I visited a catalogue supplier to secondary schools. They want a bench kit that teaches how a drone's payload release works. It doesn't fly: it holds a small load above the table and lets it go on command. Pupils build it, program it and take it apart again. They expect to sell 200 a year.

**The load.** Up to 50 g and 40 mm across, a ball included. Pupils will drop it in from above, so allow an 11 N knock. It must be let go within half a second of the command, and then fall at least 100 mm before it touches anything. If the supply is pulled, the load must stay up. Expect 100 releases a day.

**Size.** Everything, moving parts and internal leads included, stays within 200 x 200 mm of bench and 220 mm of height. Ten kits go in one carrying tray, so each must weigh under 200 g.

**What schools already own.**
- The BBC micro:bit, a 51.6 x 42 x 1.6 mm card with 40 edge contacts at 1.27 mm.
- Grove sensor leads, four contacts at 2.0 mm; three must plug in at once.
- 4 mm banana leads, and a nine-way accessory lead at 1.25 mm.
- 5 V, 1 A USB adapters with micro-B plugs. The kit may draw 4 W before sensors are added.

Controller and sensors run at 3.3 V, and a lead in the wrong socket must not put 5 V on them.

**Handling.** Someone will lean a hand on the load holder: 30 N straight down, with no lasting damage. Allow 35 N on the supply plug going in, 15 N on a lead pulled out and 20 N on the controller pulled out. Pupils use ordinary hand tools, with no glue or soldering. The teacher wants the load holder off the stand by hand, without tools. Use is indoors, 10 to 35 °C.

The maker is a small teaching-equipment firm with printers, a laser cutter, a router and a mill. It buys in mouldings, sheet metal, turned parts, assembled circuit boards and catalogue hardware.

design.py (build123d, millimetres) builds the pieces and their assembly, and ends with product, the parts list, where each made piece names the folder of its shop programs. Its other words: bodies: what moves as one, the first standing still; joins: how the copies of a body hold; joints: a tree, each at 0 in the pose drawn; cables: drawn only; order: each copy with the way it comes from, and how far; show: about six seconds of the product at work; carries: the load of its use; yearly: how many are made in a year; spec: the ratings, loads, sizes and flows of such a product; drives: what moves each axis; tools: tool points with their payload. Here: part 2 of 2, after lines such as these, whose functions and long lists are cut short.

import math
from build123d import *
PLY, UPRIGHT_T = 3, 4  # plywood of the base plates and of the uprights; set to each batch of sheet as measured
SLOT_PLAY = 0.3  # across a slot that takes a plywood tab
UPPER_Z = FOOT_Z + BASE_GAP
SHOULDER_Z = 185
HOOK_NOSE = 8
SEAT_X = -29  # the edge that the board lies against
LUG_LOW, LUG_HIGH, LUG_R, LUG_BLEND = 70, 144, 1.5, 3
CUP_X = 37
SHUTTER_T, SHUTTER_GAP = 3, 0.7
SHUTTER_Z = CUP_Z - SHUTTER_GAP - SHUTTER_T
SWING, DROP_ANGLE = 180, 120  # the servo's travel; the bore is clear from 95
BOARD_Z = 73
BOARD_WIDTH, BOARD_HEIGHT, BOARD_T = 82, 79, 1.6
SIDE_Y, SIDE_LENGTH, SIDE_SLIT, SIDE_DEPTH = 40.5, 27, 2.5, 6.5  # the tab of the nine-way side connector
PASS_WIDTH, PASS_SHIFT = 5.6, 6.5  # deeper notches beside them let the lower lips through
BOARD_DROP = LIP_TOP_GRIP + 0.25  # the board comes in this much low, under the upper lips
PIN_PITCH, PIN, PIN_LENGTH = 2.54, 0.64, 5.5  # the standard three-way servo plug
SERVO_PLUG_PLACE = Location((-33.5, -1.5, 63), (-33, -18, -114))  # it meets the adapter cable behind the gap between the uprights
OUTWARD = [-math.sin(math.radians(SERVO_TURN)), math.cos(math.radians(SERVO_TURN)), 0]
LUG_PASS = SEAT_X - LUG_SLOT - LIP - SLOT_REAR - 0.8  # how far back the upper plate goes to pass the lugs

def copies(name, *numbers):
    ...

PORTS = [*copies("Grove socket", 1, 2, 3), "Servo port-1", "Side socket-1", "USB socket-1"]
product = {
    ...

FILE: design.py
    "order": [
        {"put": ["Base plate-1"]},
        {"put": copies("Base standoff", 1, 2, 3), "from": [0, 0, 1], "travel": 20},
        {"put": copies("Button screw", 1, 2, 3), "from": [0, 0, -1], "travel": 15},
        {"put": copies("Upright", 1, 2), "from": [0, 0, 1], "travel": 20},
        {"put": ["Base plate-2"], "path": [[LUG_PASS, 0, LUG_LOW - 2 * PLY - UPPER_Z], [0, 0, LUG_HIGH - LUG_LOW + 2 * PLY],
                                           [-LUG_PASS, 0, SHOULDER_Z - PLY - LUG_HIGH], [0, 0, 30]]},
        {"put": copies("Button screw", 4, 5, 6), "from": [0, 0, 1], "travel": 15},
        {"group": "electronics", "steps": [
            {"put": ["Expansion board-1"]},
            {"put": PORTS, "from": [-1, 0, 0], "travel": 15},
            {"put": ["Edge socket-1", "Edge socket tails-1", "Edge socket tabs-1"], "from": [-1, 0, 0], "travel": 15}]},
        {"put": ["@electronics"], "path": [[0, -PASS_SHIFT, 0], [0, 0, -BOARD_DROP], [-40, 0, 0]]},
        {"put": ["Board key-1"], "from": [1, 0, 0], "travel": 30},
        {"put": ["Cross standoff-1"], "from": [1, 0, 0], "travel": 30},
        {"put": ["Button screw-7"], "from": [0, -1, 0], "travel": 15},
        {"put": ["Button screw-8"], "from": [0, 1, 0], "travel": 15},
        {"put": ["Top plate-1"], "path": [[HOOK_NOSE + SLOT_PLAY / 2, 0, 0], [0, 0, 20]]},
        {"group": "servo", "steps": [
            {"put": ["Servo case-1", "Servo output-1"]},
            *[{"put": [name], "from": [0, 0, -1], "travel": 15} for name in ("Servo horn-1", "Shutter-1", "Plain washer-1", "Centre screw-1")]]},
        {"group": "release", "steps": [
            {"put": ["Cup-1"]},
            {"put": ["@servo"], "from": OUTWARD, "travel": 70},
            {"put": copies("Ear screw", 1, 2), "from": [0, 0, -1], "travel": 25}]},
        {"put": ["@release"], "from": [1, 0, 0], "travel": 70},
        {"put": ["Controller-1", "Controller contacts-1", "Controller fittings-1"], "from": [0, 0, 1], "travel": 60},
        {"put": ["Port plug-1"], "from": [-1, 0, 0], "travel": 15},
        {"put": copies("Sleeve", 1, 2), "from": [0, -1, 0], "travel": 30},
        {"put": ["Adapter plug-1"], "from": [-1, 0, 0], "travel": 30},
        {"put": ["Servo plug-1"], "from": list(SERVO_PLUG_PLACE.z_axis.direction), "travel": PIN_LENGTH + 1},
    ],
    "show": [
        {"move": {"release": 0}, "seconds": 0.8},
        {"move": {"release": DROP_ANGLE}, "seconds": 1},
        {"move": {"release": DROP_ANGLE}, "seconds": 1},
        {"move": {"release": 0}, "seconds": 1},
        {"move": {"release": SWING}, "seconds": 1.2},
        {"move": {"release": 0}, "seconds": 1.2},
    ],
    "spec": {"grams": 180, "size": [145, 169, 193], "volts": 5, "watts": 4,  # the mass is an estimate from volumes and catalogue weights
             "loads": [{"on": "Shutter-1", "newtons": 11, "way": [0, 0, -1], "at": [CUP_X, 0, SHUTTER_Z + SHUTTER_T]},  # the load dropped in from the rim
                       {"on": "Cup-1", "newtons": 30, "way": [0, 0, -1]},  # a hand leaning on the cup
                       {"on": "Grove socket-1", "newtons": 15, "way": [-1, 0, 0]},  # a plug pulled out
                       {"on": "Servo port-1", "newtons": 15, "way": [-1, 0, 0]},
                       {"on": "Edge socket-1", "newtons": 20, "way": [0, 0, 1]},  # the controller pulled out
                       {"on": "Expansion board-1", "newtons": 35, "way": [0, -1, 0],
                        "at": [SEAT_X - BOARD_T, BOARD_WIDTH / 2, BOARD_Z + SIDE_Y]}]},  # the supply's plug pushed in
}
